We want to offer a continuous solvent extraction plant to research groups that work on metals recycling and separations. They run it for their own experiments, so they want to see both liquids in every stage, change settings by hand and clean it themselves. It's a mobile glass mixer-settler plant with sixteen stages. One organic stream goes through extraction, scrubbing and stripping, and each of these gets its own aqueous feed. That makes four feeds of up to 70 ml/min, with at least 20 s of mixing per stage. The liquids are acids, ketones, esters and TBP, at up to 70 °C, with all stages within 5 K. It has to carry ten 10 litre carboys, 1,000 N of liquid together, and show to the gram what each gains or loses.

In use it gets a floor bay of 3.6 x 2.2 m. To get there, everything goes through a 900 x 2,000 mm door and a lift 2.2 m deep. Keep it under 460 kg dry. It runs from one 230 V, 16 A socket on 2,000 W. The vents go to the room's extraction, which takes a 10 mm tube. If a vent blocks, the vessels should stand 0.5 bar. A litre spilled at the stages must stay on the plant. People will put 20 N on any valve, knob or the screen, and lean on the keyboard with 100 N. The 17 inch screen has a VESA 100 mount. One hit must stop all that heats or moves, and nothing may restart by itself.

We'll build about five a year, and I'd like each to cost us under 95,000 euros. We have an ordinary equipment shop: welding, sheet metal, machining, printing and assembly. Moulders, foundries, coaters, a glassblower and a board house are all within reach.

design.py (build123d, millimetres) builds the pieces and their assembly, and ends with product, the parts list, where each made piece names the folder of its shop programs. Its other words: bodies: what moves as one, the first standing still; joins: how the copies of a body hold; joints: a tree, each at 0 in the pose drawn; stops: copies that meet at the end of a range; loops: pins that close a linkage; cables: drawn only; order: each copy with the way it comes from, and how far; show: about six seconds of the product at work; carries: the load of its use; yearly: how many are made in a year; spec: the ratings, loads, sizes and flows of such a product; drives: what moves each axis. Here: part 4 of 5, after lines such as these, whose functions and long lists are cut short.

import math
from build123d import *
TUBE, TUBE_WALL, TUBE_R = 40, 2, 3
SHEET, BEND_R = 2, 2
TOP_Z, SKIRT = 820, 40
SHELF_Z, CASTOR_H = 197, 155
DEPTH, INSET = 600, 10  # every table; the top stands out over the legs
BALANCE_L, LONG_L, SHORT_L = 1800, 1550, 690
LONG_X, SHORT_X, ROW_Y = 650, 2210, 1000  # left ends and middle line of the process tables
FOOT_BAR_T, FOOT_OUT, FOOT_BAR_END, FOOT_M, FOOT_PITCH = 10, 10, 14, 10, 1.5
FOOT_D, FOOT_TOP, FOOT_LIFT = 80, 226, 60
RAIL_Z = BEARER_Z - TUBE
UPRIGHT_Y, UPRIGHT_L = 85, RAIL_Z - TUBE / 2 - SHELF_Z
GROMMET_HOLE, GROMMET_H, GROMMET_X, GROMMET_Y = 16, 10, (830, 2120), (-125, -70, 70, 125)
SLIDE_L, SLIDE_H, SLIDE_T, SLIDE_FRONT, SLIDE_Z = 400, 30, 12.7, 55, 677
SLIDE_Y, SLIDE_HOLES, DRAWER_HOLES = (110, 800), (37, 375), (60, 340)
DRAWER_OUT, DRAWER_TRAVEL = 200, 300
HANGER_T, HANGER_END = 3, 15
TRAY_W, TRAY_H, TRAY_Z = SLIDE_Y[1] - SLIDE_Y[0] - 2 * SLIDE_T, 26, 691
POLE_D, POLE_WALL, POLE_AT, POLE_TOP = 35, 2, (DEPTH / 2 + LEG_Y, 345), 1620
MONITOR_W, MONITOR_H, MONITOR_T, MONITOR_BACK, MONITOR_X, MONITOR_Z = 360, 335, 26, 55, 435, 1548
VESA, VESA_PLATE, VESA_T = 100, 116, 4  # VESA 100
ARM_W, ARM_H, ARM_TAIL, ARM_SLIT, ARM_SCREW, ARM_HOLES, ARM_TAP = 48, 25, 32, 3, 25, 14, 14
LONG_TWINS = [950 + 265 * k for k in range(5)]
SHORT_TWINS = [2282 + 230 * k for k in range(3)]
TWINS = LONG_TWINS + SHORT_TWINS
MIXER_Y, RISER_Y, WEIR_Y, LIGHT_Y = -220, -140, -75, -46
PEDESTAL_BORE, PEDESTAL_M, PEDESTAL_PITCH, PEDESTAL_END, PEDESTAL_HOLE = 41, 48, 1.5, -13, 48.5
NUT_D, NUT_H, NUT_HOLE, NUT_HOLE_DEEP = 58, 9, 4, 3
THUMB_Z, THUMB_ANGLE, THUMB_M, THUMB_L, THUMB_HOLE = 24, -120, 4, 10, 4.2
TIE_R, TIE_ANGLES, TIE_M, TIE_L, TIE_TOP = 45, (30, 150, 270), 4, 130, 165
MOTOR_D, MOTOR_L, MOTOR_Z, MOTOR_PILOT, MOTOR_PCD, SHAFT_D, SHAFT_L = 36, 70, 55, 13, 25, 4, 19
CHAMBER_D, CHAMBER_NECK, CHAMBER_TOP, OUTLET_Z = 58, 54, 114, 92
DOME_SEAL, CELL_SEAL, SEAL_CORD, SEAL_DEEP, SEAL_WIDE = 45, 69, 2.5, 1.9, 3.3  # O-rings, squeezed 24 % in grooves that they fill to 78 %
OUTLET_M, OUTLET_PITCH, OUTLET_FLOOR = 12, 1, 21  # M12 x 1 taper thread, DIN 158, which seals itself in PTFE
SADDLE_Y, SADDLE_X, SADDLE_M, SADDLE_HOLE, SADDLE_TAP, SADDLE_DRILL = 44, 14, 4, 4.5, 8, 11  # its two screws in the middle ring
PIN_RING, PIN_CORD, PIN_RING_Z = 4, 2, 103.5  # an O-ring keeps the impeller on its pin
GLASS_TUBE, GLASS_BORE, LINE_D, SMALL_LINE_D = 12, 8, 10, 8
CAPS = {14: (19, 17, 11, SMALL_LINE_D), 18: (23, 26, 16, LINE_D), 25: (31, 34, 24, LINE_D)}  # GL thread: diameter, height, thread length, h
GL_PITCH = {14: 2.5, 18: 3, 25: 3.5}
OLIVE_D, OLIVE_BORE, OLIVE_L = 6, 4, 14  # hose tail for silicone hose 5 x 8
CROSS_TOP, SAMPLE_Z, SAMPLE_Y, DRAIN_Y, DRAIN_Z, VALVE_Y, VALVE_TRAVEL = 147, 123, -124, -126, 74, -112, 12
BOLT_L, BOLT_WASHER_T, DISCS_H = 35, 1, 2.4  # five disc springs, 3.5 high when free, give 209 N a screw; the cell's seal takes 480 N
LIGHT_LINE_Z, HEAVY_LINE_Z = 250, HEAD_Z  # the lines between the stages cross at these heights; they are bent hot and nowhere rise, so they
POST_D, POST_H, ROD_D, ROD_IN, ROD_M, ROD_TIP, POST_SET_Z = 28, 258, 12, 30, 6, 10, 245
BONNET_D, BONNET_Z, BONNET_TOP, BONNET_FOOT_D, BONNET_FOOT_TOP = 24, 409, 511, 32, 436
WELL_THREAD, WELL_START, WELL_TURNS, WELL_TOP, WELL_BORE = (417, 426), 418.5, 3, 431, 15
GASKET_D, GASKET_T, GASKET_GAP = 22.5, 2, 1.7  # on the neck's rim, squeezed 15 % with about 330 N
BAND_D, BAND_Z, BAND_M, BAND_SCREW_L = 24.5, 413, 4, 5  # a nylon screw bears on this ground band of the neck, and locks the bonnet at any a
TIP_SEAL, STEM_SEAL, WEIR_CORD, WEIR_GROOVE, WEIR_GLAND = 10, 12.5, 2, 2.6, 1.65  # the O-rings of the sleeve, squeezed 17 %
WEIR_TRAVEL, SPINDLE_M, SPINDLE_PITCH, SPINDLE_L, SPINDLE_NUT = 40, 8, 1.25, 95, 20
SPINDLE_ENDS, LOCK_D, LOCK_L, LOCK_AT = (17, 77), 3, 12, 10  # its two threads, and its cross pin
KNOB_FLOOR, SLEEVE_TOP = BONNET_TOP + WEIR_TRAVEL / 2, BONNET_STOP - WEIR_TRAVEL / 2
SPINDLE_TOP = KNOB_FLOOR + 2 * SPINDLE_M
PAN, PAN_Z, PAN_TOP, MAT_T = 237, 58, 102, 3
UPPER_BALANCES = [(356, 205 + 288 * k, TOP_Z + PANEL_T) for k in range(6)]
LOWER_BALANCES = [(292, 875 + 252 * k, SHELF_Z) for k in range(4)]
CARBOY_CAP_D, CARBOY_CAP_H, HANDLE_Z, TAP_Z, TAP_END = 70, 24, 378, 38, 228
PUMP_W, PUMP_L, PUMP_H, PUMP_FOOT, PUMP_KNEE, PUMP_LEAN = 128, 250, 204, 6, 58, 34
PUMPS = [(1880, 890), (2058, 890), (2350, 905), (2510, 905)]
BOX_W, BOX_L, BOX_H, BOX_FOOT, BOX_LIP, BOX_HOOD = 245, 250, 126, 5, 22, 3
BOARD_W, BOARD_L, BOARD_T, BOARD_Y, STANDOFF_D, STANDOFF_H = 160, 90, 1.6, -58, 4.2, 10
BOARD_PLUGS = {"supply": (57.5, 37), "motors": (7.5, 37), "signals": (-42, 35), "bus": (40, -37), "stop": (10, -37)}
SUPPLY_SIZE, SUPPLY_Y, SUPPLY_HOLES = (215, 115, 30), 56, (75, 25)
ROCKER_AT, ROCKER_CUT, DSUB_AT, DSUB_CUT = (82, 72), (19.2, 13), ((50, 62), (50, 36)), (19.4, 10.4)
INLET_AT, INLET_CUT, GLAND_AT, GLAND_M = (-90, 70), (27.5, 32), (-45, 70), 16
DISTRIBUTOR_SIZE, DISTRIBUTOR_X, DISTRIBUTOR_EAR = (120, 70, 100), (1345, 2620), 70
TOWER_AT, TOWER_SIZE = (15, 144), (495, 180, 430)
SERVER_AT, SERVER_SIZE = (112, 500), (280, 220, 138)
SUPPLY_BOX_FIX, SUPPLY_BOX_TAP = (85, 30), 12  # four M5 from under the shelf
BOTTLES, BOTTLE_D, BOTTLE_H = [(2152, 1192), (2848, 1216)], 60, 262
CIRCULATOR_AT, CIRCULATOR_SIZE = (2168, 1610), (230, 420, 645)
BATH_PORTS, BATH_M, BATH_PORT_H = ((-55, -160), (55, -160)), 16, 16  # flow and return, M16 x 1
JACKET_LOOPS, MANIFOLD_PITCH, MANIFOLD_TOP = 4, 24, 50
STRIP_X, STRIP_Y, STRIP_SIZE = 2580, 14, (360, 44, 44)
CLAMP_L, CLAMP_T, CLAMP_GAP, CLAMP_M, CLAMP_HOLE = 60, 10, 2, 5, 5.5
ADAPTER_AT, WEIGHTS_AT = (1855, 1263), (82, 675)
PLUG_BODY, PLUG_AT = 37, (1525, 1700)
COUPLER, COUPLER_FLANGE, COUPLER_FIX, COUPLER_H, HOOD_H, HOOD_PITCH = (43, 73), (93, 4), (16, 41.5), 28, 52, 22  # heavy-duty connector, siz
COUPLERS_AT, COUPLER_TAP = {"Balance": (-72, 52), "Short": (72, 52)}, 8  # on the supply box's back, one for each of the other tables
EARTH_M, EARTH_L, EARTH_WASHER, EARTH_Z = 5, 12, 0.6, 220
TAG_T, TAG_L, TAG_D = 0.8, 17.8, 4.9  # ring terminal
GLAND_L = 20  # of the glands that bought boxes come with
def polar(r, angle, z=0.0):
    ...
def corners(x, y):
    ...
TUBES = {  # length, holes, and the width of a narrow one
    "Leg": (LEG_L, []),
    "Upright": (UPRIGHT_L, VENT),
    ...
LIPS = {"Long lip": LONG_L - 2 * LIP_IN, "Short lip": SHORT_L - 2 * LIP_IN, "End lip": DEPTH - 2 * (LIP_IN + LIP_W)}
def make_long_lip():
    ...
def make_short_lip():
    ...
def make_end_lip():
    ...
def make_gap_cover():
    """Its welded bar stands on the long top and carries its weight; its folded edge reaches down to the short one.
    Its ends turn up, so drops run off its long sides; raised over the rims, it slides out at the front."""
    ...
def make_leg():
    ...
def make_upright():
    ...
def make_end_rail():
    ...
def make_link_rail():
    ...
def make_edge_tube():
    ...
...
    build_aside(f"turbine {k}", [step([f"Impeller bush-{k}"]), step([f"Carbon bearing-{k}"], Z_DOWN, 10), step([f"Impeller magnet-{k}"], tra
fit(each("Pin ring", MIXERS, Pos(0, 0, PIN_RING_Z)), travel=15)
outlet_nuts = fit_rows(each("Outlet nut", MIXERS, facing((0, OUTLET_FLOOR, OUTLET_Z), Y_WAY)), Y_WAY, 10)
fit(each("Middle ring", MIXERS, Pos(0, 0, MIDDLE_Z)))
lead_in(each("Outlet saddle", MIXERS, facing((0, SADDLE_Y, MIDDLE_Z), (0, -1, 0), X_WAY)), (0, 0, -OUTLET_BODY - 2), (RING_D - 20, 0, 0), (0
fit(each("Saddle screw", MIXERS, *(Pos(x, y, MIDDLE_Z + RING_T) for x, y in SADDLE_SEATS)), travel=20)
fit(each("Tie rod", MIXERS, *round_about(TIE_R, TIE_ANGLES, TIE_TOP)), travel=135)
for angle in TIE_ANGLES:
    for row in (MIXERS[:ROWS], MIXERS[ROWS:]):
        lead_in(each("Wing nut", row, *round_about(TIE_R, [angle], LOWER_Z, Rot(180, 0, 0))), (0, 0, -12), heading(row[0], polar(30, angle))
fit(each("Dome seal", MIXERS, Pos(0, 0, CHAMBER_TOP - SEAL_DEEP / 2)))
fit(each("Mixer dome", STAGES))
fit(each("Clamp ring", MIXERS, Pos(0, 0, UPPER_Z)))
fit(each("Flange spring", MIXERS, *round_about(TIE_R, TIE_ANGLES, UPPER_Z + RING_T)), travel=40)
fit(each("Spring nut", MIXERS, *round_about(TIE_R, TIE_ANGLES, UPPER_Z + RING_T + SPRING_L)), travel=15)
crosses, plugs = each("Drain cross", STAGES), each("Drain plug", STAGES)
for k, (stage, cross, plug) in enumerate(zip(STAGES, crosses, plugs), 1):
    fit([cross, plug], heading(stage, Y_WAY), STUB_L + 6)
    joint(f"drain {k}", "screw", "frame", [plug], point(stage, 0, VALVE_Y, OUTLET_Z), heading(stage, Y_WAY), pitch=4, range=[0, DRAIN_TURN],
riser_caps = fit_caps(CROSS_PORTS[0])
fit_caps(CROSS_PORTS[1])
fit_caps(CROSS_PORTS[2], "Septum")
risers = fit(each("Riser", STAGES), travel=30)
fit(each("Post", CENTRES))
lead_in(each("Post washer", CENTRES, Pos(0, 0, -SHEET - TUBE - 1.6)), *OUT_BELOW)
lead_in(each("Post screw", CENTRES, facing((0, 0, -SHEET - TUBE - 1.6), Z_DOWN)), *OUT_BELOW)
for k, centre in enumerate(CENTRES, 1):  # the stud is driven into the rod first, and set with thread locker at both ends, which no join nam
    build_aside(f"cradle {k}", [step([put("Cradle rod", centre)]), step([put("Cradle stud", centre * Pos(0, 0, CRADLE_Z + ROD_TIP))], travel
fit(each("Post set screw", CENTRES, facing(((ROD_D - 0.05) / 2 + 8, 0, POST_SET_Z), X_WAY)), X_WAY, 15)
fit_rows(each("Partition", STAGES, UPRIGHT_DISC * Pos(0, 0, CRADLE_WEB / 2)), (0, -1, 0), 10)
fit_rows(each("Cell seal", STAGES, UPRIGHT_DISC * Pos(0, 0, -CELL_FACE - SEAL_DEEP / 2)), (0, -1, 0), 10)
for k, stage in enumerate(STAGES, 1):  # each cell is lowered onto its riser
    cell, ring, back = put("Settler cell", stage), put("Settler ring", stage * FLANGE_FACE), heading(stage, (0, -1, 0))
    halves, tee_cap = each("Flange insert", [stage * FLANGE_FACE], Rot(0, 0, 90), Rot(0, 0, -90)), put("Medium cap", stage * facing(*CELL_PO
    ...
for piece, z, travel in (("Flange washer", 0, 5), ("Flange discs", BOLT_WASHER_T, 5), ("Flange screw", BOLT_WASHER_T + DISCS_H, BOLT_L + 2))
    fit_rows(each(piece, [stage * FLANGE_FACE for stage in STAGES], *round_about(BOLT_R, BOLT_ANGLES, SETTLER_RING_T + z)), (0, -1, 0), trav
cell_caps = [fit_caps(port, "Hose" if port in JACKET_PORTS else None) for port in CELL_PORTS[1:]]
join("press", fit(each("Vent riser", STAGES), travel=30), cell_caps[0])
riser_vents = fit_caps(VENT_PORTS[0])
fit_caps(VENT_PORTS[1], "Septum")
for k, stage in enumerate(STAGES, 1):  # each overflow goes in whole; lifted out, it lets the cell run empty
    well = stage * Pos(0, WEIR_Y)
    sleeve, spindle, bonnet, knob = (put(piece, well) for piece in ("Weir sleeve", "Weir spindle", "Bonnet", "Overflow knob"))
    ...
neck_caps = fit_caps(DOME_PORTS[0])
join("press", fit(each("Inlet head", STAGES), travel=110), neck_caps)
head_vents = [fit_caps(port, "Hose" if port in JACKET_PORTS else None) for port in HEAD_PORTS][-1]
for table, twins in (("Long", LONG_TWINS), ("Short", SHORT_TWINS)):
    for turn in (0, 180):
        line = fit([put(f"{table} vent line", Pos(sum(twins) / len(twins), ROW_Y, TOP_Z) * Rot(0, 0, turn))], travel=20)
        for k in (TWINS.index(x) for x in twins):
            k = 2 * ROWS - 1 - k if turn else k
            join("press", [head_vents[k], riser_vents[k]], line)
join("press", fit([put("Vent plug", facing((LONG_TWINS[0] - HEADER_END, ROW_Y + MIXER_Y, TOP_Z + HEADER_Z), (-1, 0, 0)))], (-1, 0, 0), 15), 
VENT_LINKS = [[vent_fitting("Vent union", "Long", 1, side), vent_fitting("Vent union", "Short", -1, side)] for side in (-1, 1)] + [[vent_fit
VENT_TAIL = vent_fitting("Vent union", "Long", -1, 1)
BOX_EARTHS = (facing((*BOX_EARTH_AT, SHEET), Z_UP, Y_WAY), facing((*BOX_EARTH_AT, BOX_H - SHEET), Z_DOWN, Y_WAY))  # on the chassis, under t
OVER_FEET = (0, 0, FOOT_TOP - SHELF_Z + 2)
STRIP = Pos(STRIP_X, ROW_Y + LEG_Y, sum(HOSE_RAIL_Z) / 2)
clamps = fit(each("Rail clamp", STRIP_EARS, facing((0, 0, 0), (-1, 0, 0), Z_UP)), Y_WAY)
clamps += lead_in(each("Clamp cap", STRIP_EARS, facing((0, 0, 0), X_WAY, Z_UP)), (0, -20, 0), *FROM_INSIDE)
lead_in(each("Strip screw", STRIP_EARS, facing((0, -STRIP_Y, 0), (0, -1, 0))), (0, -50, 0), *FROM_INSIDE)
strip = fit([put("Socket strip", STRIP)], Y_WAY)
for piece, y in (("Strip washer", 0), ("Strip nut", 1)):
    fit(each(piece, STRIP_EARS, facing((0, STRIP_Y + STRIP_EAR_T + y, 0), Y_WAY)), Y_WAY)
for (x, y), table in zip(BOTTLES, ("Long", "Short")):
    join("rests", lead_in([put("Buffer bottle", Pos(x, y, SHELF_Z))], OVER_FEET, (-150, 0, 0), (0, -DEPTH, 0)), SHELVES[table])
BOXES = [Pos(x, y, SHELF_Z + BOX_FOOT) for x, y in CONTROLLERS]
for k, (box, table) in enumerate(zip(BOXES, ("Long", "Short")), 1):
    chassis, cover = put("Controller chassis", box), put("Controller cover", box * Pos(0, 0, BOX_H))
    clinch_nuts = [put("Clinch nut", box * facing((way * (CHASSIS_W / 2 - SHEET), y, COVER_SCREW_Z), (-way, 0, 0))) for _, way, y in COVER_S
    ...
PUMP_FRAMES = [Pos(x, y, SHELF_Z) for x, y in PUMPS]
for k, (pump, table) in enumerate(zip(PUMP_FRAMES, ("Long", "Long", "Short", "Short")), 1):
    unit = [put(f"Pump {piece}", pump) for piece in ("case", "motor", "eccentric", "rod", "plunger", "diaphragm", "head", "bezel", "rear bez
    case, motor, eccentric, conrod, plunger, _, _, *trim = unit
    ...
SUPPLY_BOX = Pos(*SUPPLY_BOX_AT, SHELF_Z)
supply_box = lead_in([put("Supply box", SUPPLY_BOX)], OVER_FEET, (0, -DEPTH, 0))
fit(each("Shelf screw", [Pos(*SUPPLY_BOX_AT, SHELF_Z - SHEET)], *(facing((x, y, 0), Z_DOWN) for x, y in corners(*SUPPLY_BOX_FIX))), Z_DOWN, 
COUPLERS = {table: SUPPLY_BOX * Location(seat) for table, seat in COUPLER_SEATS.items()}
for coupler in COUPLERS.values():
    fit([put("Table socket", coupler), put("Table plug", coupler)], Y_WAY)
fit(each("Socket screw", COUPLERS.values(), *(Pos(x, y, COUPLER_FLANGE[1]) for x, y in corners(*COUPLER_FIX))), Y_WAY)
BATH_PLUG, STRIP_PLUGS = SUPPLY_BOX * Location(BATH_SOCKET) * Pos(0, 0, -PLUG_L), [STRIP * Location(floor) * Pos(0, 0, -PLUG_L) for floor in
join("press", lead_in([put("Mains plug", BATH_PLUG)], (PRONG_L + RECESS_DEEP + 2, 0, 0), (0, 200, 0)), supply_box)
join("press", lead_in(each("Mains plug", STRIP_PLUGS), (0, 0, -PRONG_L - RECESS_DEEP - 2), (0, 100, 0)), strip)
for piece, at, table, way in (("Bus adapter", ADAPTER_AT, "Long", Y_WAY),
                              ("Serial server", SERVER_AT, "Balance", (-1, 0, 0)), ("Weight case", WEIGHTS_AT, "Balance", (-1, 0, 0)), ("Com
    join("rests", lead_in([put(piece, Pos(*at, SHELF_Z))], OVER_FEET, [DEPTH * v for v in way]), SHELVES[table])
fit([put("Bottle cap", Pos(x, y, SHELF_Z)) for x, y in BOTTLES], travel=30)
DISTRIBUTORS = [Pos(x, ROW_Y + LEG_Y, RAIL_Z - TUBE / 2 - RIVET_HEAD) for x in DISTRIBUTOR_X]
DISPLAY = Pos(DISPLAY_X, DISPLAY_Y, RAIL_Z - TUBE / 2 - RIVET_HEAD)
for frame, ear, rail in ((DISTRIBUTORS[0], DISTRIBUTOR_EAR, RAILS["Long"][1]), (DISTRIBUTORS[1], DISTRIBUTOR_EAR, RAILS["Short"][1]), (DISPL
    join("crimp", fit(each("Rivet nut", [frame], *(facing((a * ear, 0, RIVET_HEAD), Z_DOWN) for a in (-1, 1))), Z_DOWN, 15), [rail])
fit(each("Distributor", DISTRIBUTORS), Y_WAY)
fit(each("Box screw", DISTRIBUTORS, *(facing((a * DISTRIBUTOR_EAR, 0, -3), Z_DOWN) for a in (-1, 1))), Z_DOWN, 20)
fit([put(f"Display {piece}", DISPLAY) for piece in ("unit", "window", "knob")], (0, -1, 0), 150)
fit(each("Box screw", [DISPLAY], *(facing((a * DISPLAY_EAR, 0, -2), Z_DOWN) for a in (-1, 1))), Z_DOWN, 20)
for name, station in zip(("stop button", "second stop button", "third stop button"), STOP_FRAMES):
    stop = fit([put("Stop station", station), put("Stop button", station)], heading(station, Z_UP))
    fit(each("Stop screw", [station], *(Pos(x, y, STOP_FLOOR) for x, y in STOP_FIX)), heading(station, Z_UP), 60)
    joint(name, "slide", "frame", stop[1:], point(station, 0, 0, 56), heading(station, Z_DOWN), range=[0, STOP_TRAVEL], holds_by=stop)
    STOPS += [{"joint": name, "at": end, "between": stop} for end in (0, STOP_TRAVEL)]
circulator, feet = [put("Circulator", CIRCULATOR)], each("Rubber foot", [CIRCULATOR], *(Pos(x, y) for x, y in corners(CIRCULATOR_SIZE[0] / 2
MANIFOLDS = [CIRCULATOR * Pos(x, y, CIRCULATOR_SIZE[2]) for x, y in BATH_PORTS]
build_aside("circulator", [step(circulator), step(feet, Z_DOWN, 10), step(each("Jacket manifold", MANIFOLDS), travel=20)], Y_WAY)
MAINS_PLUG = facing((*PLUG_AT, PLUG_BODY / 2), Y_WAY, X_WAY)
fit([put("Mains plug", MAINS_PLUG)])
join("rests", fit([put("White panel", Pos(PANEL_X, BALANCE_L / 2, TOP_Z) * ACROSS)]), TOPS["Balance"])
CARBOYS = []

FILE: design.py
for at in UPPER_BALANCES + LOWER_BALANCES:
    way, travel = (Z_UP, 100) if at in UPPER_BALANCES else ((-1, 0, 0), 560)
    balance = lead_in([put(piece, Pos(*at)) for piece in ("Balance", "Balance pan", "Pan mat", "Balance terminal", "Balance screen", "Balance keypad")], OVER_FEET, [travel * v for v in way])
    CARBOYS.append(Pos(*at) * Pos(0, 0, PAN_TOP + MAT_T))
    carboy = fit([put(piece, CARBOYS[-1]) for piece in ("Carboy", "Carboy cap", "Carboy handle", "Carboy tap")], way, travel)
    join("rests", balance[:1], ["White panel-1"] if at in UPPER_BALANCES else SHELVES["Balance"])
    join("rests", carboy[:1], balance[2:3])
SLIDES = [Pos(SLIDE_FRONT, SLIDE_Y[0], SLIDE_Z), Pos(SLIDE_FRONT, SLIDE_Y[1], SLIDE_Z) * Rot(180, 0, 0)]
slide_rails = [fit([put(piece, slide * Pos(-out, 0, 0)) for piece, out in (("Cabinet rail", 0), ("Middle rail", DRAWER_OUT / 2), ("Drawer rail", DRAWER_OUT), ("Rail cap", DRAWER_OUT))], (-1, 0, 0), 500) for slide in SLIDES]
TRAY = Pos(SLIDE_FRONT - DRAWER_OUT + SLIDE_L / 2, sum(SLIDE_Y) / 2, TRAY_Z)
tray, tray_screws = fit([put("Keyboard tray", TRAY)], (-1, 0, 0), 420), []
for slide in SLIDES:
    fit(each("Slide screw", [slide], *(facing((x, -HANGER_T, 0), (0, -1, 0)) for x in SLIDE_HOLES)), heading(slide, (0, -1, 0)), 10)
    tray_screws += lead_in(each("Tray screw", [slide], *(facing((x - DRAWER_OUT, SLIDE_T + SHEET, 0), Y_WAY) for x in DRAWER_HOLES)), heading(slide, (0, 10, 0)), (0, 0, -20), (-DEPTH, 0, 0))
KEYBOARD, MOUSE = TRAY * Pos(-190, 70), TRAY * Pos(-90, -258) * Rot(0, 0, -12)
on_tray = fit([put("Keyboard", KEYBOARD), put("Mouse", MOUSE)], (-1, 0, 0), 250)
join("rests", on_tray, tray)
SLIDE_RANGE = [-DRAWER_OUT / 2, (DRAWER_TRAVEL - DRAWER_OUT) / 2]
for k, (slide, rails) in enumerate(zip(SLIDES, slide_rails), 1):
    joint(f"slide {k}", "slide", "frame", rails[1:2], point(slide, 150, 6, 0), (-1, 0, 0), range=SLIDE_RANGE)
joint("drawer", "slide", "slide 1", [name for rails in slide_rails for name in rails[2:]] + tray + tray_screws + on_tray, point(SLIDES[0], 50, 8, 0), (-1, 0, 0), range=SLIDE_RANGE)
STOPS += [{"joint": "drawer", "at": end, "between": slide_rails[0][1:3]} for end in SLIDE_RANGE]
MONITOR, ARM = Pos(MONITOR_X, POLE_AT[1], MONITOR_Z), Pos(*POLE_AT, MONITOR_Z - ARM_H / 2)
PLATE = MONITOR * facing((MONITOR_BACK + VESA_T, 0, 0), (-1, 0, 0), Y_WAY)
build_aside("monitor", [
    step([put("Monitor arm", ARM)]), step([put("Monitor plate", PLATE)], (-1, 0, 0), 20), step(each("Plate screw", [PLATE], *(Pos(x, 0, VESA_T) for x in (-ARM_HOLES, ARM_HOLES))), (-1, 0, 0), 20),
    step([put("Monitor", MONITOR), put("Monitor screen", MONITOR)], (-1, 0, 0), 20), step(each("Monitor screw", [PLATE], *(facing((x, y, 0), Z_DOWN) for x, y in corners(VESA / 2, VESA / 2))), X_WAY, 20)], travel=120)
fit([put("Arm screw", ARM * facing((ARM_SCREW, ARM_W / 2, ARM_H / 2), Y_WAY))], Y_WAY, 50)
join("clamp", ["Monitor arm-1"], pole)
join("press", fit([put("Pole plug", Pos(*POLE_AT, POLE_TOP))], travel=20), pole)


# Hoses and cables

CABLES = []


def lay(d, finish, *way):
    """A line from corner to corner, with a bend of a good three diameters at each."""
    way = [Vector(p) for p in way]
    through = [(way[0], way[1] - way[0])]
    for before, corner, after in zip(way, way[1:], way[2:]):
        come, go = (corner - before).normalized(), (after - corner).normalized()
        reach = 3.3 * d * math.tan(math.radians(come.get_angle(go)) / 2) + 1
        room = min((corner - before).length * (0.5 if before != way[0] else 0.95), (after - corner).length * (0.5 if after != way[-1] else 0.95)) - 0.5
        reach = max(reach, min(room, 9 * d, 1.8 * reach + 2 * d))
        through += [(corner - come * reach, come), (corner + go * reach, go)]
    through.append((way[-1], way[-1] - way[-2]))
    CABLES.append({"d": d, "finish": finish, "through": [["frame", [round(v, 1) for v in at], [round(v, 3) for v in to.normalized()]] for at, to in through]})


def on(frame, *points):
    return [point(frame, *at) for at in points]


def at_height(at, z):
    return (at[0], at[1], z)


def mouth(port, out=0.0):
    return tuple(port_end(port) + Vector(port[2]) * out)


PFA, SILICONE, BLACK, WHITE, EARTH = "#dfe6ee plastic", "#d9cfb8 rubber", "black rubber", "white rubber", "#9acd32 rubber"
LOOP_STAGES = len(STAGES) // JACKET_LOOPS
TAIL, PAST_TAIL = CAPS[14][1] - CAPS[14][2] + OLIVE_L, 50  # from a jacket's port to the tip of its hose tail, and to the first bend


def off_tail(stage, port):
    return on(stage, mouth(port, TAIL), mouth(port, PAST_TAIL))


for k, (stage, following) in enumerate(zip(STAGES, STAGES[1:] + STAGES[:1]), 1):
    if k < len(STAGES):
        lay(LINE_D, PFA, *on(stage, mouth(LIGHT_OUT), at_height(mouth(LIGHT_OUT), LIGHT_LINE_Z)), *on(following, (-105, -130, LIGHT_LINE_Z), mouth(LIGHT_IN, 48), mouth(LIGHT_IN)))
    if k not in SECTION_ENDS and k < len(STAGES):
        lay(LINE_D, PFA, *on(following, mouth(HEAVY_OUT), at_height(mouth(HEAVY_OUT), HEAVY_LINE_Z)), *on(stage, (110, -130, HEAVY_LINE_Z), mouth(HEAVY_IN, 48), mouth(HEAVY_IN)))
    lay(SMALL_LINE_D, SILICONE, *off_tail(stage, CELL_PORTS[4]), *on(stage, (-78, LIGHT_Y, 476), (-80, -130, 370)), *off_tail(stage, HEAD_PORTS[2])[::-1])
    if k % LOOP_STAGES:
        lay(SMALL_LINE_D, SILICONE, *off_tail(stage, HEAD_PORTS[3]), *on(stage, (80, -160, 310)), *off_tail(following, CELL_PORTS[5])[::-1])
# The vent lines are one passage: from the plug along the front row, across the far end, and back along the rear row to the extraction.
for link in VENT_LINKS:  # straight lengths of tube, gripped by a ferrule at each end
    lay(HEADER_D, PFA, *link)
lay(HEADER_D, PFA, VENT_TAIL, shifted(VENT_TAIL, x=-60))  # the tail that the room's extraction is put on

# Feeds and outlets pass the long top in grommets, and the gap between the tables to the carboys.
GAP_X, UNDER_TOP = (DEPTH + LONG_X) / 2, RAIL_Z - TUBE - 20
TAPS = [point(carboy, TAP_END, 0, TAP_Z) for carboy in CARBOYS]
BOTTLE_TOPS = [[(x + dx, y + dy, SHELF_Z + BOTTLE_H) for dx, dy, _ in BOTTLE_PORTS] for x, y in BOTTLES]


def pump_port(k, out):
    """The last two corners of a hose to a pump's inlet (0) or outlet (1)."""
    port = (18, PUMP_PORTS[out], Y_WAY)
    return on(PUMP_FRAMES[k], mouth(port, 40 - 8 * (k < 2)), mouth(port))


for pump, ((stage, port), (side, row)) in enumerate(zip(FEEDS, ((0, 0), (1, 0), (1, 3), (0, 3)))):
    behind, outlet = pump_port(pump, 1)
    hole = (GROMMET_X[side], ROW_Y + GROMMET_Y[row], UNDER_TOP + 12 * (1 - side))
    rise = [shifted(behind, 10, 0, 70), (behind[0] + 110 * (-1) ** pump, ROW_Y + 150, hole[2])]
    before, end = on(STAGES[stage - 1], mouth(port, 56), mouth(port))
    lay(SMALL_LINE_D, PFA, outlet, behind, *rise, hole, at_height(hole, TOP_Z + 120), before, end)
for k, ((stage, port), (side, row)) in enumerate(zip(OUTLETS, ((0, 1), (1, 1), (1, 2), (0, 2)))):
    start, below = on(STAGES[stage - 1], mouth(port), mouth(port, 62))
    hole, tap, lane = (GROMMET_X[side], ROW_Y + GROMMET_Y[row], TOP_Z + 150), TAPS[len(UPPER_BALANCES) + k], UNDER_TOP + 22 - 12 * side
    lay(SMALL_LINE_D, PFA, start, below, hole, at_height(hole, lane), (GAP_X - 12, hole[1], lane), (GAP_X - 12, tap[1], tap[2] + 110), (GAP_X - 12, tap[1], tap[2]), tap)
for k, tap in enumerate(TAPS[:len(UPPER_BALANCES)]):
    lane_y, lane_z = (1195, 405) if k == 0 else (1130 + 12 * k, UNDER_TOP - 24)
    down = [tap, (GAP_X + 6, *tap[1:]), (GAP_X + 6, tap[1], lane_z + 20), (GAP_X + 6, lane_y, lane_z)]
    if k < 2:
        behind, inlet = pump_port(2 * k, 0)
        lay(SMALL_LINE_D, PFA, *down, (behind[0] - 130 + 60 * k, lane_y + 20, lane_z), shifted(behind, -70, 0, 60), behind, inlet)
    else:
        top = BOTTLE_TOPS[k // 4][k % 2]
        lay(SMALL_LINE_D, PFA, *down, (top[0] - 90 - 60 * (k % 2), lane_y, lane_z), shifted(top, z=72), shifted(top, z=-20))
for k, ports in enumerate(BOTTLE_TOPS):
    behind, inlet = pump_port(2 * k + 1, 0)
    lay(SMALL_LINE_D, PFA, at_height(ports[2], SHELF_Z + 20), shifted(ports[2], z=80), shifted(ports[2], -70, 34, 70), shifted(behind, 40, 0, 110), behind, inlet)
# Four loops of four stages lie side by side on the circulator. At 0.35 bar each takes 1 l/min, and cools by 3 K from 80 C; its cocks shut it off alone.
flows = [off_tail(stage, CELL_PORTS[5]) for stage in STAGES[::LOOP_STAGES]]
returns = [off_tail(stage, HEAD_PORTS[3]) + on(stage, (138, -40, 300)) for stage in STAGES[LOOP_STAGES - 1::LOOP_STAGES]]
for manifold, ends, z in zip(MANIFOLDS, (flows, returns), (TOP_Z + 12, TOP_Z + 24)):
    for k, (x, way) in enumerate(zip(MANIFOLD_TAILS, sorted(ends, key=lambda way: way[-1][0]))):
        tip, lane = point(manifold, x, 0, MANIFOLD_TOP + OLIVE_L), ROW_Y + DEPTH / 2 + 40 - 10 * k
        lay(SMALL_LINE_D, SILICONE, *way, at_height(way[-1], z), (way[-1][0], lane, z), (tip[0], lane, z), at_height(tip, z), tip)

# Motor leads, and the controllers' trunks and inner wires
for k, mixer in enumerate(MIXERS):
    tail = point(mixer, 0, 0, MOTOR_Z - MOTOR_L)
    twin = TWINS.index(round(tail[0]))
    short = twin >= len(LONG_TWINS)
    socket = point(DISTRIBUTORS[short], *shifted(DISTRIBUTOR_SOCKETS[k >= ROWS][twin - short * len(LONG_TWINS)], y=-GLAND_L / 2))
    lay(5, BLACK, tail, at_height(tail, RAIL_Z - 18), *([(tail[0] + 20, ROW_Y + 130, RAIL_Z - 22)] if k >= ROWS else []), shifted(socket, y=-50), socket)
TAG_END = (TAG_L, 0, 3 + EARTH_WASHER)  # where the wire leaves a ring terminal

for box, distributor in zip(BOXES, DISTRIBUTORS):
    plug = {name: (x, BOARD_Y + y, SHEET + STANDOFF_H + BOARD_T + 8) for name, (x, y) in BOARD_PLUGS.items()}
    terminal = lambda k: (SUPPLY_SIZE[0] / 2 - 8, SUPPLY_Y + 9.5 * k, SHEET + 16)
    wire = lambda d, colour, *way: lay(d, colour, *on(box, *way))
    gland, foot = point(box, GLAND_AT[0], CHASSIS_L / 2 + 70, GLAND_AT[1]), point(distributor, 0, 0, -DISTRIBUTOR_SIZE[2] - GLAND_L)
    split_at = (GLAND_AT[0], 30, GLAND_AT[1])
    lay(10, BLACK, foot, shifted(foot, z=-55), at_height(gland, 440), gland, shifted(gland, y=-72), point(box, *split_at))
    for name, d in (("motors", 5), ("signals", 5)):
        wire(d, BLACK, split_at, at_height(plug[name], GLAND_AT[1]), plug[name])
    live, neutral, ground = ((INLET_AT[0] + 7 * k, CHASSIS_L / 2 - 24, INLET_AT[1]) for k in (1, 0, -1))
    pole = lambda z: (ROCKER_AT[0], 17 - CHASSIS_L / 2, ROCKER_AT[1] + z)
    wire(2.5, "brown rubber", live, shifted(live, y=-30), shifted(pole(3), y=50, z=20), shifted(pole(3), y=20), pole(3))
    wire(2.5, "brown rubber", pole(-3), shifted(pole(-3), y=30), at_height(terminal(4), 60), terminal(4))
    for colour, tab, k in (("blue rubber", neutral, 3), (EARTH, ground, 2)):
        wire(2.5, colour, tab, shifted(tab, y=-20), at_height(terminal(k), 66), terminal(k))
    on_chassis, on_cover = (point(stud, *TAG_END) for stud in BOX_EARTHS)
    wire(2.5, EARTH, ground, shifted(ground, y=-40), shifted(at_height(on_chassis, ground[2]), y=30), shifted(on_chassis, y=30), on_chassis)
    wire(2.5, EARTH, on_chassis, shifted(on_chassis, y=24), shifted(on_cover, 30, 40, -60), shifted(on_cover, y=110), on_cover)
    for k, colour in enumerate(("red rubber", BLACK)):
        end = shifted(plug["supply"], x=5 * k - 2.5)
        wire(3, colour, terminal(-3 + 2 * k), at_height(terminal(-3 + 2 * k), 52), at_height(end, 52), end)
    for (x, z), name in zip(DSUB_AT, ("stop", "bus")):
        back = (x, 10 - CHASSIS_L / 2, z)
        wire(2.5, "grey rubber", back, shifted(back, y=60), at_height(plug[name], z + 34), plug[name])

# Mains, stop circuit and data
GLAND_ENDS = {name: point(SUPPLY_BOX, *(Vector(at) + Vector(way) * GLAND_L)) for name, (at, way) in SUPPLY_GLANDS.items()}
BEHIND = ROW_Y + DEPTH / 2 + 40  # cables run along the back of the process tables
LYING, COIL_D, COIL_TURNS = SHELF_Z + 4, 110, 3
TOWER_BACK = lambda z, y=0: (TOWER_AT[0] + TOWER_SIZE[0], TOWER_AT[1] + y, SHELF_Z + z)
SERVER_BACK = lambda k, z: (SERVER_AT[0] + SERVER_SIZE[0], SERVER_AT[1] + 16 * k - 80, SHELF_Z + z)


def from_plug(table, gland, lane):
    """The first corners of a lead from a table's plug, which turns toward that table and into its lane."""
    start = point(COUPLERS[table], *shifted(HOOD_GLANDS[gland], z=GLAND_L))
    return [start, shifted(start, y=40), (start[0] + math.copysign(220, COUPLERS_AT[table][0]), BEHIND + lane, start[2])]


start = GLAND_ENDS["mains"]
lay(9, BLACK, start, (start[0], BEHIND + 40, start[2]), (start[0], BEHIND + 110, PLUG_BODY / 2), point(MAINS_PLUG))
start = GLAND_ENDS["earth"]
for k, (stud, way) in enumerate(zip(EARTHS, (from_plug("Balance", 0, -24), [start, shifted(start, x=-40), (start[0] - 90, BEHIND - 16, start[2])], from_plug("Short", 0, -24)))):
    lug = point(stud, *TAG_END)
    lane = (lug[0] + math.copysign(40, way[0][0] - lug[0]), *way[-1][1:])
    lay(3, EARTH, *way, lane, *[(lane[0], lug[1] - 40, lane[2])] * (k == 0), shifted(lug, z=40), lug)
strip_end = point(STRIP, -STRIP_SIZE[0] / 2, STRIP_Y + STRIP_SIZE[1] / 2, 0)
lay(8, BLACK, *from_plug("Short", 2, 0), (LONG_X + LONG_L, BEHIND, strip_end[2]), shifted(strip_end, x=-70), strip_end)
start, circulator_front = point(BATH_PLUG), (CIRCULATOR_AT[0] - 60, CIRCULATOR_AT[1] - CIRCULATOR_SIZE[1] / 2, SHELF_Z + 40)
lay(8, BLACK, start, shifted(start, x=40), (start[0] + 40, BEHIND + 12, start[2]), shifted(circulator_front, y=-48), circulator_front)
start, end = GLAND_ENDS["stop"], point(STOP_FRAMES[1], *STOP_GLAND)
lay(6, BLACK, start, (end[0] + 60, start[1], LYING), (end[0] + 60, end[1] - 12, LYING), at_height(end, LYING + 130), end)
way, end = from_plug("Short", 1, -8), point(STOP_FRAMES[2], *STOP_GLAND)
lay(6, BLACK, *way, (end[0], *way[-1][1:]), at_height(end, LYING + 170), end)
# The keyboard's stop lead shares the earth wire's gland, whose insert has two holes. It passes between leg and upright, and over the computer.
way, end = [shifted(at, x=-5) for at in from_plug("Balance", 0, -8)], point(STOP_FRAMES[0], *STOP_GLAND)
lane_y, lane_z = (INSET + TUBE + UPRIGHT_Y - TUBE / 2) / 2, end[2] - 24
lay(6, BLACK, *way, (GAP_X, *way[-1][1:]), (GAP_X, lane_y, way[-1][2]), (GAP_X, lane_y, lane_z), (DEPTH / 2, lane_y, lane_z), (end[0], 85, lane_z), at_height(end, lane_z), end)
for gland, end in ((1, TOWER_BACK(40, 60)), (2, SERVER_BACK(10, 30))):
    lay(7, BLACK, *from_plug("Balance", gland, 10), (GAP_X, BEHIND + 10, end[2]), (GAP_X, *end[1:]), end)
users = [point(pump, 56, PUMP_L, 40) for pump in PUMP_FRAMES] + [point(box, INLET_AT[0], CHASSIS_L / 2 - 12, INLET_AT[1]) for box in BOXES] + [(ADAPTER_AT[0], ADAPTER_AT[1] + 25, SHELF_Z + 50)]
for start, user in zip(map(point, STRIP_PLUGS), users):
    lay(6, BLACK, start, shifted(start, z=-40), (start[0] - 20, BEHIND + 20, user[2] + 20), (user[0], BEHIND + 20, user[2]), user)
hub = lambda k: (ADAPTER_AT[0] - 75, ADAPTER_AT[1] + 8 * (k % 4) - 12, SHELF_Z + 35 + 25 * (k // 4))
lay(5, WHITE, SERVER_BACK(9, 30), (GAP_X - 14, *SERVER_BACK(9, 30)[1:]), (GAP_X - 14, BEHIND - 16, SHELF_Z + 105), (hub(7)[0] - 45, BEHIND - 16, SHELF_Z + 105), shifted(hub(7), x=-45), hub(7))
box_plug = lambda k, socket: point(BOXES[k], DSUB_AT[socket][0], -CHASSIS_L / 2 - 36, DSUB_AT[socket][1])
pump_plug = lambda k, way: point(PUMP_FRAMES[k], *PUMP_SOCKETS[way > 0])
for k, box in enumerate(BOXES):  # the stop loops come forward between the devices
    end, beside = box_plug(k, 0), point(box, (BOX_W / 2 + 25) * (-1) ** k, 0, 0)[0]
    start = GLAND_ENDS[f"loop {k}"]
    lay(5, BLACK, start, *[shifted(start, y=-35)] * (k == 0), (beside, start[1] - 70 * (1 - k), LYING), (beside, end[1] - 60, LYING), shifted(end, y=-70), end)
end = box_plug(0, 1)
lay(5, WHITE, hub(0), shifted(hub(0), x=-40), (hub(0)[0] - 40, 1125, LYING), (end[0] + 100, 1125, LYING), (end[0] + 100, end[1] - 50, LYING), shifted(end, y=-50), end)
start, between = (ADAPTER_AT[0] + 75, ADAPTER_AT[1], LYING + 20), (PUMPS[0][0] + PUMPS[1][0]) / 2
lay(5, WHITE, start, (between, *start[1:]), (between, PUMPS[0][1] - 70, LYING), shifted(pump_plug(0, -1), y=-70), pump_plug(0, -1))
for k in range(len(PUMPS)):
    start, end = pump_plug(k, 1), pump_plug(k + 1, -1) if k + 1 < len(PUMPS) else box_plug(1, 1)
    if k % 2:
        lay(5, WHITE, start, shifted(start, y=-40), ((start[0] + end[0]) / 2, start[1] - 60, LYING), shifted(end, y=-45), end)
    else:  # the spare length lies coiled in front of each pair of pumps
        middle = Vector(start[0] + 75, start[1] - 72, LYING)
        coil = [["frame", tuple(middle + Vector(polar(COIL_D / 2, 180 + 90 * q, 1.3 * q))), polar(1, 270 + 90 * q)] for q in range(4 * COIL_TURNS + 3)]
        CABLES.append({"d": 5, "finish": WHITE, "through": [["frame", start, (0, -1, 0)], *coil, ["frame", end, Y_WAY]]})
display_back = point(DISPLAY, 40, 70.2, -81.5)
lay(4, WHITE, display_back, shifted(display_back, 0, 50, -20), (display_back[0], BEHIND, 540), shifted(circulator_front, 120, -40, 300), shifted(circulator_front, 120, 0, 300))
for k, (x, y, z) in enumerate(UPPER_BALANCES + LOWER_BALANCES):
    back, end = (x + BALANCE_BACK, y + 40, z + 28), SERVER_BACK(k, 90)
    lane = GAP_X - 14 if z > SHELF_Z else x + BALANCE_BACK + 30
    lay(5, WHITE, back, (lane, *back[1:]), (lane, back[1], end[2] + 200 * (z > SHELF_Z)), (lane, *end[1:]), end)
lay(5, "grey rubber", SERVER_BACK(0, 30), shifted(SERVER_BACK(0, 30), x=145), shifted(TOWER_BACK(120, 60), x=27), TOWER_BACK(120, 60))
for k in range(2):  # down behind the pole
    start, end = point(MONITOR, MONITOR_T - 8, -60 - 14 * k, -MONITOR_H / 2), TOWER_BACK(200 + 20 * k, 60)
    lay(6, BLACK, start, shifted(start, z=-22), (POLE_AT[0] + 24, POLE_AT[1] - 22 - 8 * k, start[2] - 22), (GAP_X - 16, POLE_AT[1] - 30 - 8 * k, TOP_Z + 30), (GAP_X - 16, *end[1:]), end)
for k, start in enumerate((point(KEYBOARD, 196, -100, 12), point(MOUSE, 57.5, 0, 6))):  # each hangs in a loop behind the drawer
    end, edge = TOWER_BACK(300 + 20 * k, 50), point(TRAY, SLIDE_L / 2, 0, 0)[0]
    CABLES.append({"d": 3, "finish": BLACK, "through": [
        ["drawer", start, X_WAY], ["drawer", (edge + 5, start[1], TRAY_Z + 6), X_WAY], ["drawer", (edge + 60, 400 - 110 * k, TRAY_Z - 50), (0, 0.3 * k, -1)],
        ["frame", (edge + 220, 320, SHELF_Z + 170), X_WAY], ["frame", (GAP_X - 50, end[1] + 70, end[2] - 40), (0, -0.6, 1)], ["frame", end, (-1, 0, 0)]]})


# What each piece is

def made(material, finish, **words):
    return {"material": material, "finish": finish, **words}


def bought(name, material, finish, grams, *threads, **words):
    return {"bought": name, "material": material, "finish": finish, "grams": grams, **({"threads": list(threads)} if threads else {}), **words}


def thread(male, d, pitch, start, end):
    return {"male": male, "d": d, "pitch": pitch, "from": list(start), "to": list(end)}


def spindle_thread(male, start, end):
    return thread(male, SPINDLE_M, SPINDLE_PITCH, (0, 0, start), (0, 0, end))


def gl_threads(ports):
    return [thread(True, port[0], GL_PITCH[port[0]], port[1], port_end(port)) for port in ports]


def glass(name, grams, ports=(), *threads):
    return bought(f"borosilicate 3.3 {name}", "glass", "clear", grams, *gl_threads(ports), *threads)


def coupling(name, size, grams):
    return bought(name, "PBT-GF30", RED, grams, thread(False, size, GL_PITCH[size], (0, 0, 0), (0, 0, CAPS[size][2])))


def standard(name):
    return {"bought": name, "material": "stainless steel 304", "finish": "stainless steel"}


RED, BEIGE, IVORY, INK = "#ee2a18 plastic", "#d6d3bc plastic", "#f6f6f2 plastic", "#141416 plastic"
STAINLESS = made("stainless steel 304", "stainless steel")
CASTOR, SLIDE = "swivel castor 125 x 32, stem M12 x 25, 150 kg", "ball-bearing drawer slide 30 x 400, 25 kg"
MOTOR = "brushless motor 36 x 70 with driver and Hall sensors, 24 V 20 W, 0.08 N m at 1500 rpm"
BALANCE, CARBOY = "precision balance 16 kg / 0.1 g, RS232, 12 V 5 W", "HDPE carboy 10 l with vented cap, bail and tap, 8 mm compression outlet"
PUMP = "diaphragm metering pump with stepper motor, PTFE head and PTFE-faced diaphragm, 0.08 to 80 ml/min, 2 bar, pressure-holding valve, RS485, 230 V 14 W"
VALVE, DISPLAY_UNIT = "borosilicate 3.3 drain cross with PTFE spindle valve", "temperature display 24 V 2 W"
CONNECTOR = "heavy-duty connector 10 B, 10 poles and leading earth, 500 V 16 A, IP65, coded, with locking lever"
STOP_STATION, SCREEN = "emergency stop station 68 x 68, 40 mm head, 2 NC, with gland", "monitor 17 inch, VESA 100, 230 V 25 W"
PIECES = {
    **dict.fromkeys([*TUBES, *LIPS, *(f"{table} {sheet}" for table in TABLES for sheet in ("top", "shelf"))], STAINLESS),
    **dict.fromkeys(("Long hose rail", "Short hose rail", "Monitor pole", "Link spacer", "Frame bush", "Link bush", "Clamp cap", "Outlet saddle", "Stop plate", "Gap cover", "Hanger", "Monitor plate", "Pedestal flange", "Post", "Cradle rod", "Magnet carrier"), STAINLESS),
    "Rail clamp": STAINLESS | {"threads": [thread(False, CLAMP_M, 0.8, (0, CLAMP_GAP / 2, 0), (0, STRIP_Y, 0))]},
    "Foot bar": STAINLESS | {"threads": [thread(False, FOOT_M, FOOT_PITCH, (0, y, 0), (0, y, FOOT_BAR_T)) for y in (-FOOT_Y, FOOT_Y)]},
    "Pedestal": STAINLESS | {"threads": [thread(True, PEDESTAL_M, PEDESTAL_PITCH, (0, 0, PEDESTAL_END), (0, 0, RELIEF_Z))]},
    "Pedestal nut": STAINLESS | {"threads": [thread(False, PEDESTAL_M, PEDESTAL_PITCH, (0, 0, 0), (0, 0, NUT_H))]},
    "Weir spindle": STAINLESS | {"threads": [spindle_thread(True, SPINDLE_Z, SPINDLE_Z + SPINDLE_ENDS[0]), spindle_thread(True, SPINDLE_TOP, SPINDLE_TOP - SPINDLE_ENDS[1])]},
    "Weir sleeve": made("PTFE", IVORY, threads=[spindle_thread(False, SLEEVE_TOP, SPINDLE_Z - 2)]),
    "Bonnet": made("PTFE", IVORY, threads=[spindle_thread(False, BONNET_TOP, BONNET_TOP - SPINDLE_NUT)]),
    "Overflow knob": made("PP", BEIGE, threads=[spindle_thread(False, KNOB_FLOOR, SPINDLE_TOP + 2)]),
    "Motor sleeve": made("aluminium 6061-T6", "aluminium"),
    **dict.fromkeys(("Cradle", "Monitor arm"), made("aluminium 6061-T6", "#1c1c1e paint")),
    "Flange spring": made("stainless steel 304", "stainless steel"),
    "White panel": made("PP", IVORY),
    "Keyboard tray": made("aluminium 5052-H32", "#9aa3a8 paint"),
    "Controller chassis": made("aluminium 5052-H32", "aluminium"),
    "Controller cover": made("aluminium 5052-H32", "#2f74c4 paint"),
    "Controller board": made("FR4", "green"),
    **dict.fromkeys(("Drive housing", "Clamp ring", "Middle ring", "Settler ring"), made("PP", BEIGE)),
    **dict.fromkeys(("Mixing chamber", "Impeller", "Impeller bush", "Partition", "Flange insert"), made("PTFE", IVORY)),
}
PIECES = {name: {"folder": name.lower().replace(" ", "_"), **words} for name, words in PIECES.items()} | {
    "Mixer dome": glass("mixer dome DN40, GL25", 70, DOME_PORTS),
    "Inlet head": glass("inlet head, jacketed, with vent tube in its stem", 111, HEAD_PORTS),
    "Drain cross": bought(VALVE, "glass", "clear", 46, *gl_threads(CROSS_PORTS), thread(True, 16, 4, (0, VALVE_Y, OUTLET_Z), (0, VALVE_Y + VALVE_THREAD, OUTLET_Z))),
    "Drain plug": bought(VALVE, "PTFE", "#0c6b35 plastic", 18, thread(False, 16, 4, (0, VALVE_Y, OUTLET_Z), (0, VALVE_Y + VALVE_THREAD + 2, OUTLET_Z))),
    "Riser": bought("corrugated PFA hose, cuffs 10 x 1, 186 long", "PTFE", PFA, 12),
    "Vent riser": glass("vent tube with sampling port", 20, VENT_PORTS),
    "Settler cell": glass("settler cell DN65, jacketed, neck GL25", 560, CELL_PORTS),
    "Long vent line": bought("PFA vent line 10 x 1 with ten legs", "PTFE", PFA, 42 * len(LONG_TWINS)),
    "Short vent line": bought("PFA vent line 10 x 1 with six legs", "PTFE", PFA, 37 * len(SHORT_TWINS)),
    "Vent union": bought("PFA compression union for 10 mm tube", "PTFE", PFA, 9),
    "Vent elbow": bought("PFA compression elbow for 10 mm tube", "PTFE", PFA, 9),
    "Vent plug": bought("PFA tube plug 8", "PTFE", PFA, 2),
    "Small cap": coupling("GL14 compression coupling for 8 mm tube", 14, 4),
    "Hose cap": coupling("GL14 cap with gasket and hose tail 6", 14, 5),
    "Medium cap": coupling("GL18 compression coupling for 10 mm tube", 18, 8),
    "Large cap": coupling("GL25 compression coupling for 10 mm tube", 25, 18),
    "Medium reducing cap": coupling("GL18 compression coupling for 8 mm tube", 18, 8),
    "Large reducing cap": coupling("GL25 compression coupling for 8 mm tube", 25, 18),
    "Septum cap": coupling("GL18 cap with septum", 18, 8),
    "Outlet nut": bought("long compression fitting, M12 x 1 taper, for 14 mm tube", "PTFE", RED, 21, thread(True, OUTLET_M, OUTLET_PITCH, (0, 0, 0), (0, 0, OUTLET_THREAD))),
    "Mixer motor": bought(MOTOR, "steel", "blackened steel", 230, *(thread(False, 3, 0.5, polar(MOTOR_PCD / 2, a, MOTOR_Z), polar(MOTOR_PCD / 2, a, MOTOR_Z - 5)) for a in MOTOR_ANGLES)),
    "Mixer rotor": bought(MOTOR, "steel", "steel", 55),
    "Drive magnet": bought("ring magnet 30 x 16 x 5, four poles, neodymium 42SH", "steel", "nickel", 19),
    "Impeller magnet": bought("ring magnet 30 x 18 x 6, four poles, neodymium 42SH, fully encapsulated in PFA to 32 x 16 x 8, with drive peg", "PTFE", IVORY, 25),
    "Bearing pin": bought("alumina bearing pin 6 x 27.5 with lapped collar 12", "ceramic", "white", 3.3),
    "Carbon bearing": bought("resin-impregnated carbon-graphite bearing 6 x 13 x 8, thrust face with three grooves", "ceramic", "black", 1.5),
    "Flange discs": bought("five disc springs DIN 2093 B, 10 x 5.2 x 0.4, 209 N, stainless", "stainless spring steel 301", "stainless steel", 0.9),
    "Bonnet screw": bought("nylon set screw M4 x 5", "PA6", IVORY, 0.1, thread(True, BAND_M, 0.7, (0, 0, 0), (0, 0, -BAND_SCREW_L))),
    # Every wetted seal is perfluoroelastomer, 70 Shore A, which ketones, esters and TBP swell by a few per cent
    "Rim gasket": bought(f"FFKM flat gasket {GASKET_D} x {WELL_BORE} x {GASKET_T} for GL25", "rubber FFKM", BLACK, 0.9),
    **{piece: {"bought": f"ORING {bore}x{cord}", "material": "rubber FFKM", "finish": BLACK} for piece, bore, cord in (
        ("Dome seal", DOME_SEAL, SEAL_CORD), ("Cell seal", CELL_SEAL, SEAL_CORD), ("Tip seal", TIP_SEAL, WEIR_CORD), ("Stem seal", STEM_SEAL, WEIR_CORD), ("Pin ring", PIN_RING, PIN_CORD))},
    "Thumb screw": bought("knurled thumb screw M4 x 10, with collar, head 16 x 9.5, nylon", "PA6", IVORY, 1.3, thread(True, THUMB_M, 0.7, (0, 0, 0), (0, 0, -THUMB_L))),
    "Lock pin": bought("slotted spring pin ISO 8752 3 x 12, stainless", "stainless steel 304", "stainless steel", 0.4),
    "Rivet nut": bought("blind rivet nut M4, flat head, sheet 0.5-3, stainless", "stainless steel 304", "stainless steel", 1.4, thread(False, 4, 0.7, (0, 0, -4.2), (0, 0, -8.7))),
    "Grommet": bought("push-in sleeve grommet 8 x 16 x 2", "rubber FKM", BLACK, 3),
    **{piece: standard(name) for piece, name in {
        "Motor screw": "ISO4762 M3x8", "Carrier screw": "ISO4026 M3x5", "Saddle screw": f"ISO7380 M{SADDLE_M}x16", "Tie rod": f"ROD M4x{TIE_L}", "Wing nut": "DIN315 M4", "Spring nut": "DIN315 M4", "Post screw": "ISO4762 M8x60", "Post washer": "ISO7089 M8",
        "Post set screw": "ISO4026 M5x8", "Flange screw": f"ISO4762 M5x{BOLT_L}", "Flange washer": "ISO7089 M5", "Cradle stud": f"ISO4026 M{ROD_M}x{2 * ROD_TIP}", "Shelf screw": "ISO4762 M5x12",
        "Knob screw": "ISO4026 M3x12", "Foot nut": "ISO4032 M10", "Link bolt": "ISO4762 M8x100", "Link nut": "ISO4032 M8", "Earth nut": "ISO4032 M5",
        "Cover screw": "ISO7380 M3x8", "Clinch nut": "CLINCH M3", "Board screw": "ISO7380 M3x6", "Supply screw": "ISO7380 M4x6", "Box screw": "ISO4762 M4x16", "Stop screw": "ISO4762 M4x8", "Slide screw": "ISO7380 M4x6", "Tray screw": "ISO7380 M4x5",
        "Socket screw": "ISO4762 M4x10", "Strip screw": f"ISO4017 M{CLAMP_M}x45", "Strip washer": "ISO7089 M5", "Strip nut": "ISO4032 M5",
        "Plate screw": "ISO10642 M5x16", "Monitor screw": "ISO4762 M4x12", "Arm screw": "ISO4762 M6x45", "Standoff": "STANDOFF M3x12"}.items()},
    "Leg insert": bought("ribbed threaded insert M12 for tube 40 x 40 x 2, 150 kg", "PA6-GF30", INK, 60, thread(False, 12, 1.75, (0, 0, CASTOR_H), (0, 0, CASTOR_H + 30))),
    "Castor head": bought(CASTOR, "zinc steel", "zinc steel", 110, thread(True, 12, 1.75, (0, 0, CASTOR_H), (0, 0, CASTOR_H + 25))),

    "Castor fork": bought(CASTOR, "zinc steel", "zinc steel", 260),
    "Brake fork": bought(CASTOR, "zinc steel", "zinc steel", 360),
    "Castor rim": bought(CASTOR, "zinc steel", "zinc steel", 140),
    "Castor tyre": bought(CASTOR, "rubber", BLACK, 300),
    "Levelling foot": bought("levelling foot M10 x 190, base 80, stainless, 350 kg", "stainless steel 304", "stainless steel", 330, thread(True, FOOT_M, FOOT_PITCH, (0, 0, 36), (0, 0, FOOT_TOP))),
    "Cabinet rail": bought(SLIDE, "zinc steel", "zinc steel", 160, *(thread(False, 4, 0.7, (x, 0, 0), (x, 3.5, 0)) for x in SLIDE_HOLES)),
    "Middle rail": bought(SLIDE, "zinc steel", "zinc steel", 130),
    "Drawer rail": bought(SLIDE, "zinc steel", "zinc steel", 110, *(thread(False, 4, 0.7, (x, SLIDE_T, 0), (x, SLIDE_T - 3.5, 0)) for x in DRAWER_HOLES)),
    "Rail cap": bought(SLIDE, "PA6", INK, 4),
    "Balance": bought(BALANCE, "aluminium", "#eceef0 paint", 5200),
    "Balance pan": bought(BALANCE, "stainless steel 304", "stainless steel", 1100),
    "Pan mat": bought(BALANCE, "rubber", "#202226 rubber", 180),
    "Balance terminal": bought(BALANCE, "ABS", "#d3d9e0 plastic", 420),
    "Balance screen": bought(BALANCE, "PC", "#97a3b3 plastic", 30),
    "Balance keypad": bought(BALANCE, "PC", "#7d8cc4 plastic", 5),
    "Carboy": bought(CARBOY, "HDPE", "#edf2f6 plastic", 560),
    "Carboy cap": bought(CARBOY, "PP", IVORY, 30),
    "Carboy handle": bought(CARBOY, "steel", "black paint", 45),
    "Carboy tap": bought(CARBOY, "PP", "#1688f0 plastic", 50),
    "Pump case": bought(PUMP, "stainless steel 304", "#9a9996 paint", 2400),
    "Pump motor": bought(PUMP, "steel", "blackened steel", 380),
    "Pump eccentric": bought(PUMP, "steel", "steel", 130),
    "Pump rod": bought(PUMP, "aluminium", "aluminium", 14),
    "Pump plunger": bought(PUMP, "stainless steel 304", "stainless steel", 18),
    "Pump diaphragm": bought(PUMP, "rubber FKM", "white rubber", 9),
    "Pump head": bought(PUMP, "PTFE", IVORY, 430, *gl_threads([(18, at, Y_WAY) for at in PUMP_PORTS])),
    "Valve ball": bought(PUMP, "ceramic", "white", 0.4),
    "Pump bezel": bought(PUMP, "rubber", BLACK, 30),
    "Pump rear bezel": bought(PUMP, "rubber", BLACK, 6),
    "Pump keypad": bought(PUMP, "PC", "#ece45a plastic", 12),
    "Pump display": bought(PUMP, "PC", "#3c7a2a plastic", 25),
    "Pump switch": bought(PUMP, "PC", "#0d8a78 plastic", 6),
    "Pump handle": bought(PUMP, "rubber", BLACK, 40),
    "Power supply": bought("enclosed power supply 230 V to 24 V 200 W, 8.8 A", "aluminium", "aluminium", 660, *(thread(False, 4, 0.7, (x, y, 0), (x, y, 5)) for x, y in corners(*SUPPLY_HOLES))),
    "Mains switch": bought("rocker switch 21 x 15, one pole, 250 V 6 A", "PA6", "#d81e1e plastic", 5),
    "Serial socket": bought("D-sub 9 snap-in socket, male, with its plug", "ABS", "#d8d8d4 plastic", 25),
    "Loop socket": bought("D-sub 9 snap-in socket, female, with its plug", "ABS", "#d8d8d4 plastic", 25),  # the stop loop's plug doesn't fit the bus
    "Mains inlet": bought("IEC appliance inlet C14 with fuse T4 A, snap-in, 2 mm panel", "PA6", INK, 17),
    "Cable gland": bought("cable gland M16", "PA6", INK, 8, thread(True, GLAND_M, 1.5, (0, 0, 0), (0, 0, -8))),
    "Gland nut": bought("gland lock nut M16 x 1.5", "PA6", INK, 2, thread(False, GLAND_M, 1.5, (0, 0, 0), (0, 0, 5))),
    "Mains plug": bought("mains plug CEE 7/7, 230 V 16 A", "PVC", INK, 45),
    "Earth stud": bought("earth weld stud M5 x 12", "stainless steel 304", "stainless steel", 2.4, thread(True, EARTH_M, 0.8, (0, 0, 1), (0, 0, EARTH_L))),
    "Box earth stud": bought("earth weld stud M5 x 12, aluminium", "aluminium", "aluminium", 0.8, thread(True, EARTH_M, 0.8, (0, 0, 1), (0, 0, EARTH_L))),
    "Earth ring": bought("ring terminal M5 for 2.5 mm2, with its sleeve", "copper", "tin", 1),
    "Earth washer": bought("toothed lock washer 5.3 x 10 x 0.6", "stainless steel 304", "stainless steel", 0.25),
    "Rubber foot": bought("self-adhesive rubber foot 20 x 5", "rubber", BLACK, 2),
    "Distributor": bought("sensor-actuator distributor, ten fused M8 sockets, 24 V 10 A", "PA6", INK, 420),
    "Display unit": bought(DISPLAY_UNIT, "ABS", IVORY, 320),
    "Display window": bought(DISPLAY_UNIT, "PC", INK, 8),
    "Display knob": bought(DISPLAY_UNIT, "ABS", INK, 4),
    "Stop station": bought(STOP_STATION, "PC", "#f2c800 plastic", 130),
    "Stop button": bought(STOP_STATION, "PC", "#d81e1e plastic", 30),
    "Supply box": bought("distribution box 230 V 16 A with main switch, 30 mA breaker, contactor, socket, and two-channel safety relay with three contacts and reset button", "stainless steel 304", "#aaa8a2 paint", 2900,
                         *(thread(False, 5, 0.8, (x, y, 0), (x, y, SUPPLY_BOX_TAP)) for x, y in corners(*SUPPLY_BOX_FIX)),
                         *(thread(False, 4, 0.7, *(seat.from_local_coords((x, y, z)) for z in (0, -COUPLER_TAP))) for seat in COUPLER_SEATS.values() for x, y in corners(*COUPLER_FIX))),
    "Table socket": bought(CONNECTOR, "aluminium", "#8c9094 paint", 150),
    "Table plug": bought(CONNECTOR, "aluminium", "#8c9094 paint", 210),
    "Bus adapter": bought("RS485 hub with 24 V supply, 230 V 10 W", "ABS", IVORY, 350),
    "Socket strip": bought("splash-proof socket strip IP54, seven ways, 230 V 16 A, with hood and two screw ears", "PP", INK, 680),
    "Circulator": bought("heating and cooling circulator, 20 to 80 C, pump 0.4 bar at most, 230 V 1200 W, with thermostat and thermal cut-out", "steel", "#b4bbc0 paint", 28000,
                         *(thread(True, BATH_M, 1, (x, y, CIRCULATOR_SIZE[2]), (x, y, CIRCULATOR_SIZE[2] + BATH_PORT_H)) for x, y in BATH_PORTS)),
    "Jacket manifold": bought("four-way manifold M16 x 1 with cocks and hose tails 6", "stainless steel 304", "stainless steel", 520, thread(False, BATH_M, 1, (0, 0, 4), (0, 0, BATH_PORT_H))),
    "Buffer bottle": bought("borosilicate 3.3 bottle 500 ml, GL45", "glass", "clear", 290, thread(True, 45, 4, (0, 0, BOTTLE_H - 24), (0, 0, BOTTLE_H - 3))),
    "Bottle cap": bought("GL45 cap with three sealed ports for 8 mm tube", "PP", "#2038d8 plastic", 20, thread(False, 45, 4, (0, 0, BOTTLE_H - 24), (0, 0, BOTTLE_H - 3))),
    "Computer": bought("tower computer, 230 V 150 W", "steel", "#0c0c0e paint", 9000),
    "Serial server": bought("serial server, 16 ports, with 12 V for the balances, 230 V 70 W", "aluminium", "#d5d9dd paint", 2400),
    "Weight case": bought("test weight 1 kg in its case", "ABS", IVORY, 1100),
    "Monitor": bought(SCREEN, "ABS", "#34383e plastic", 3000, *(thread(False, 4, 0.7, (MONITOR_BACK, y, z), (MONITOR_BACK - 10, y, z)) for y, z in corners(VESA / 2, VESA / 2))),
    "Monitor screen": bought(SCREEN, "PC", "#0e1218 plastic", 600),
    "Pole plug": bought("ribbed tube plug 35", "HDPE", INK, 6),
    "Keyboard": bought("USB keyboard", "ABS", "#1b1d21 plastic", 650),
    "Mouse": bought("USB mouse", "ABS", INK, 90),
}


def copies(piece, shape):
    return [at * shape for at in PLACES[piece]]


if __name__ == "__main__":
    assembly = Compound(children=[
        *copies("Balance shelf", make_balance_shelf()),  # Balance shelf
        *copies("Leg", make_leg()),  # Leg
        *copies("Balance rail", make_balance_rail()),  # Balance rail
        *copies("End rail", make_end_rail()),  # End rail
        *copies("Balance bearer", make_balance_bearer()),  # Balance bearer
        *copies("Hanger", make_hanger()),  # Hanger
        *copies("Upright", make_upright()),  # Upright
        *copies("Monitor pole", make_monitor_pole()),  # Monitor pole
        *copies("Balance top", make_balance_top()),  # Balance top
        *copies("Foot bar", make_foot_bar()),  # Foot bar
        *copies("Long shelf", make_long_shelf()),  # Long shelf
        *copies("Long rail", make_long_rail()),  # Long rail
        *copies("Long rear rail", make_long_rear_rail()),  # Long rear rail
        *copies("Link rail", make_link_rail()),  # Link rail
        *copies("Long hose rail", make_long_hose_rail()),  # Long hose rail
        *copies("Frame bush", make_frame_bush()),  # Frame bush
        *copies("Link bush", make_link_bush()),  # Link bush
        *copies("Edge tube", make_edge_tube()),  # Edge tube
        *copies("Long bearer", make_long_bearer()),  # Long bearer
        *copies("Long top", make_long_top()),  # Long top
        *copies("Long lip", make_long_lip()),  # Long lip
        *copies("End lip", make_end_lip()),  # End lip
        *copies("Stop plate", make_stop_plate()),  # Stop plate
        *copies("Gap cover", make_gap_cover()),  # Gap cover
        *copies("Short shelf", make_short_shelf()),  # Short shelf
        *copies("Short front rail", make_short_front_rail()),  # Short front rail
        *copies("Short rear rail", make_short_rear_rail()),  # Short rear rail
        *copies("Short hose rail", make_short_hose_rail()),  # Short hose rail
        *copies("Short bearer", make_short_bearer()),  # Short bearer
        *copies("Short top", make_short_top()),  # Short top
        *copies("Short lip", make_short_lip()),  # Short lip
        *copies("Earth stud", make_earth_stud()),  # Earth stud
        *copies("Earth washer", make_earth_washer()),  # Earth washer
        *copies("Earth ring", make_earth_ring()),  # Earth ring
        *copies("Earth nut", hex_nut(5, 8, 4.7)),  # Earth nut
        *copies("Leg insert", make_leg_insert()),  # Leg insert
        *copies("Castor head", make_castor_head()),  # Castor head
        *copies("Castor fork", make_castor_fork()),  # Castor fork
        *copies("Castor rim", make_castor_rim()),  # Castor rim
        *copies("Castor tyre", make_castor_tyre()),  # Castor tyre
        *copies("Brake fork", make_brake_fork()),  # Brake fork
        *copies("Levelling foot", make_levelling_foot()),  # Levelling foot
        *copies("Foot nut", hex_nut(10, 16, 8.4)),  # Foot nut
        *copies("Link spacer", make_link_spacer()),  # Link spacer
        *copies("Link bolt", cap_screw(8, 100)),  # Link bolt
        *copies("Link nut", hex_nut(8, 13, 6.8)),  # Link nut
        *copies("Grommet", make_grommet()),  # Grommet
        *copies("Pedestal flange", make_pedestal_flange()),  # Pedestal flange
        *copies("Pedestal", make_pedestal()),  # Pedestal
        *copies("Pedestal nut", make_pedestal_nut()),  # Pedestal nut
        *copies("Clamp ring", make_clamp_ring()),  # Clamp ring
        *copies("Drive housing", make_drive_housing()),  # Drive housing
        *copies("Motor sleeve", make_motor_sleeve()),  # Motor sleeve
        *copies("Mixer motor", make_mixer_motor()),  # Mixer motor
        *copies("Mixer rotor", make_mixer_rotor()),  # Mixer rotor
        *copies("Magnet carrier", make_magnet_carrier()),  # Magnet carrier
        *copies("Motor screw", cap_screw(3, 8)),  # Motor screw
        *copies("Carrier screw", set_screw(3, 5)),  # Carrier screw
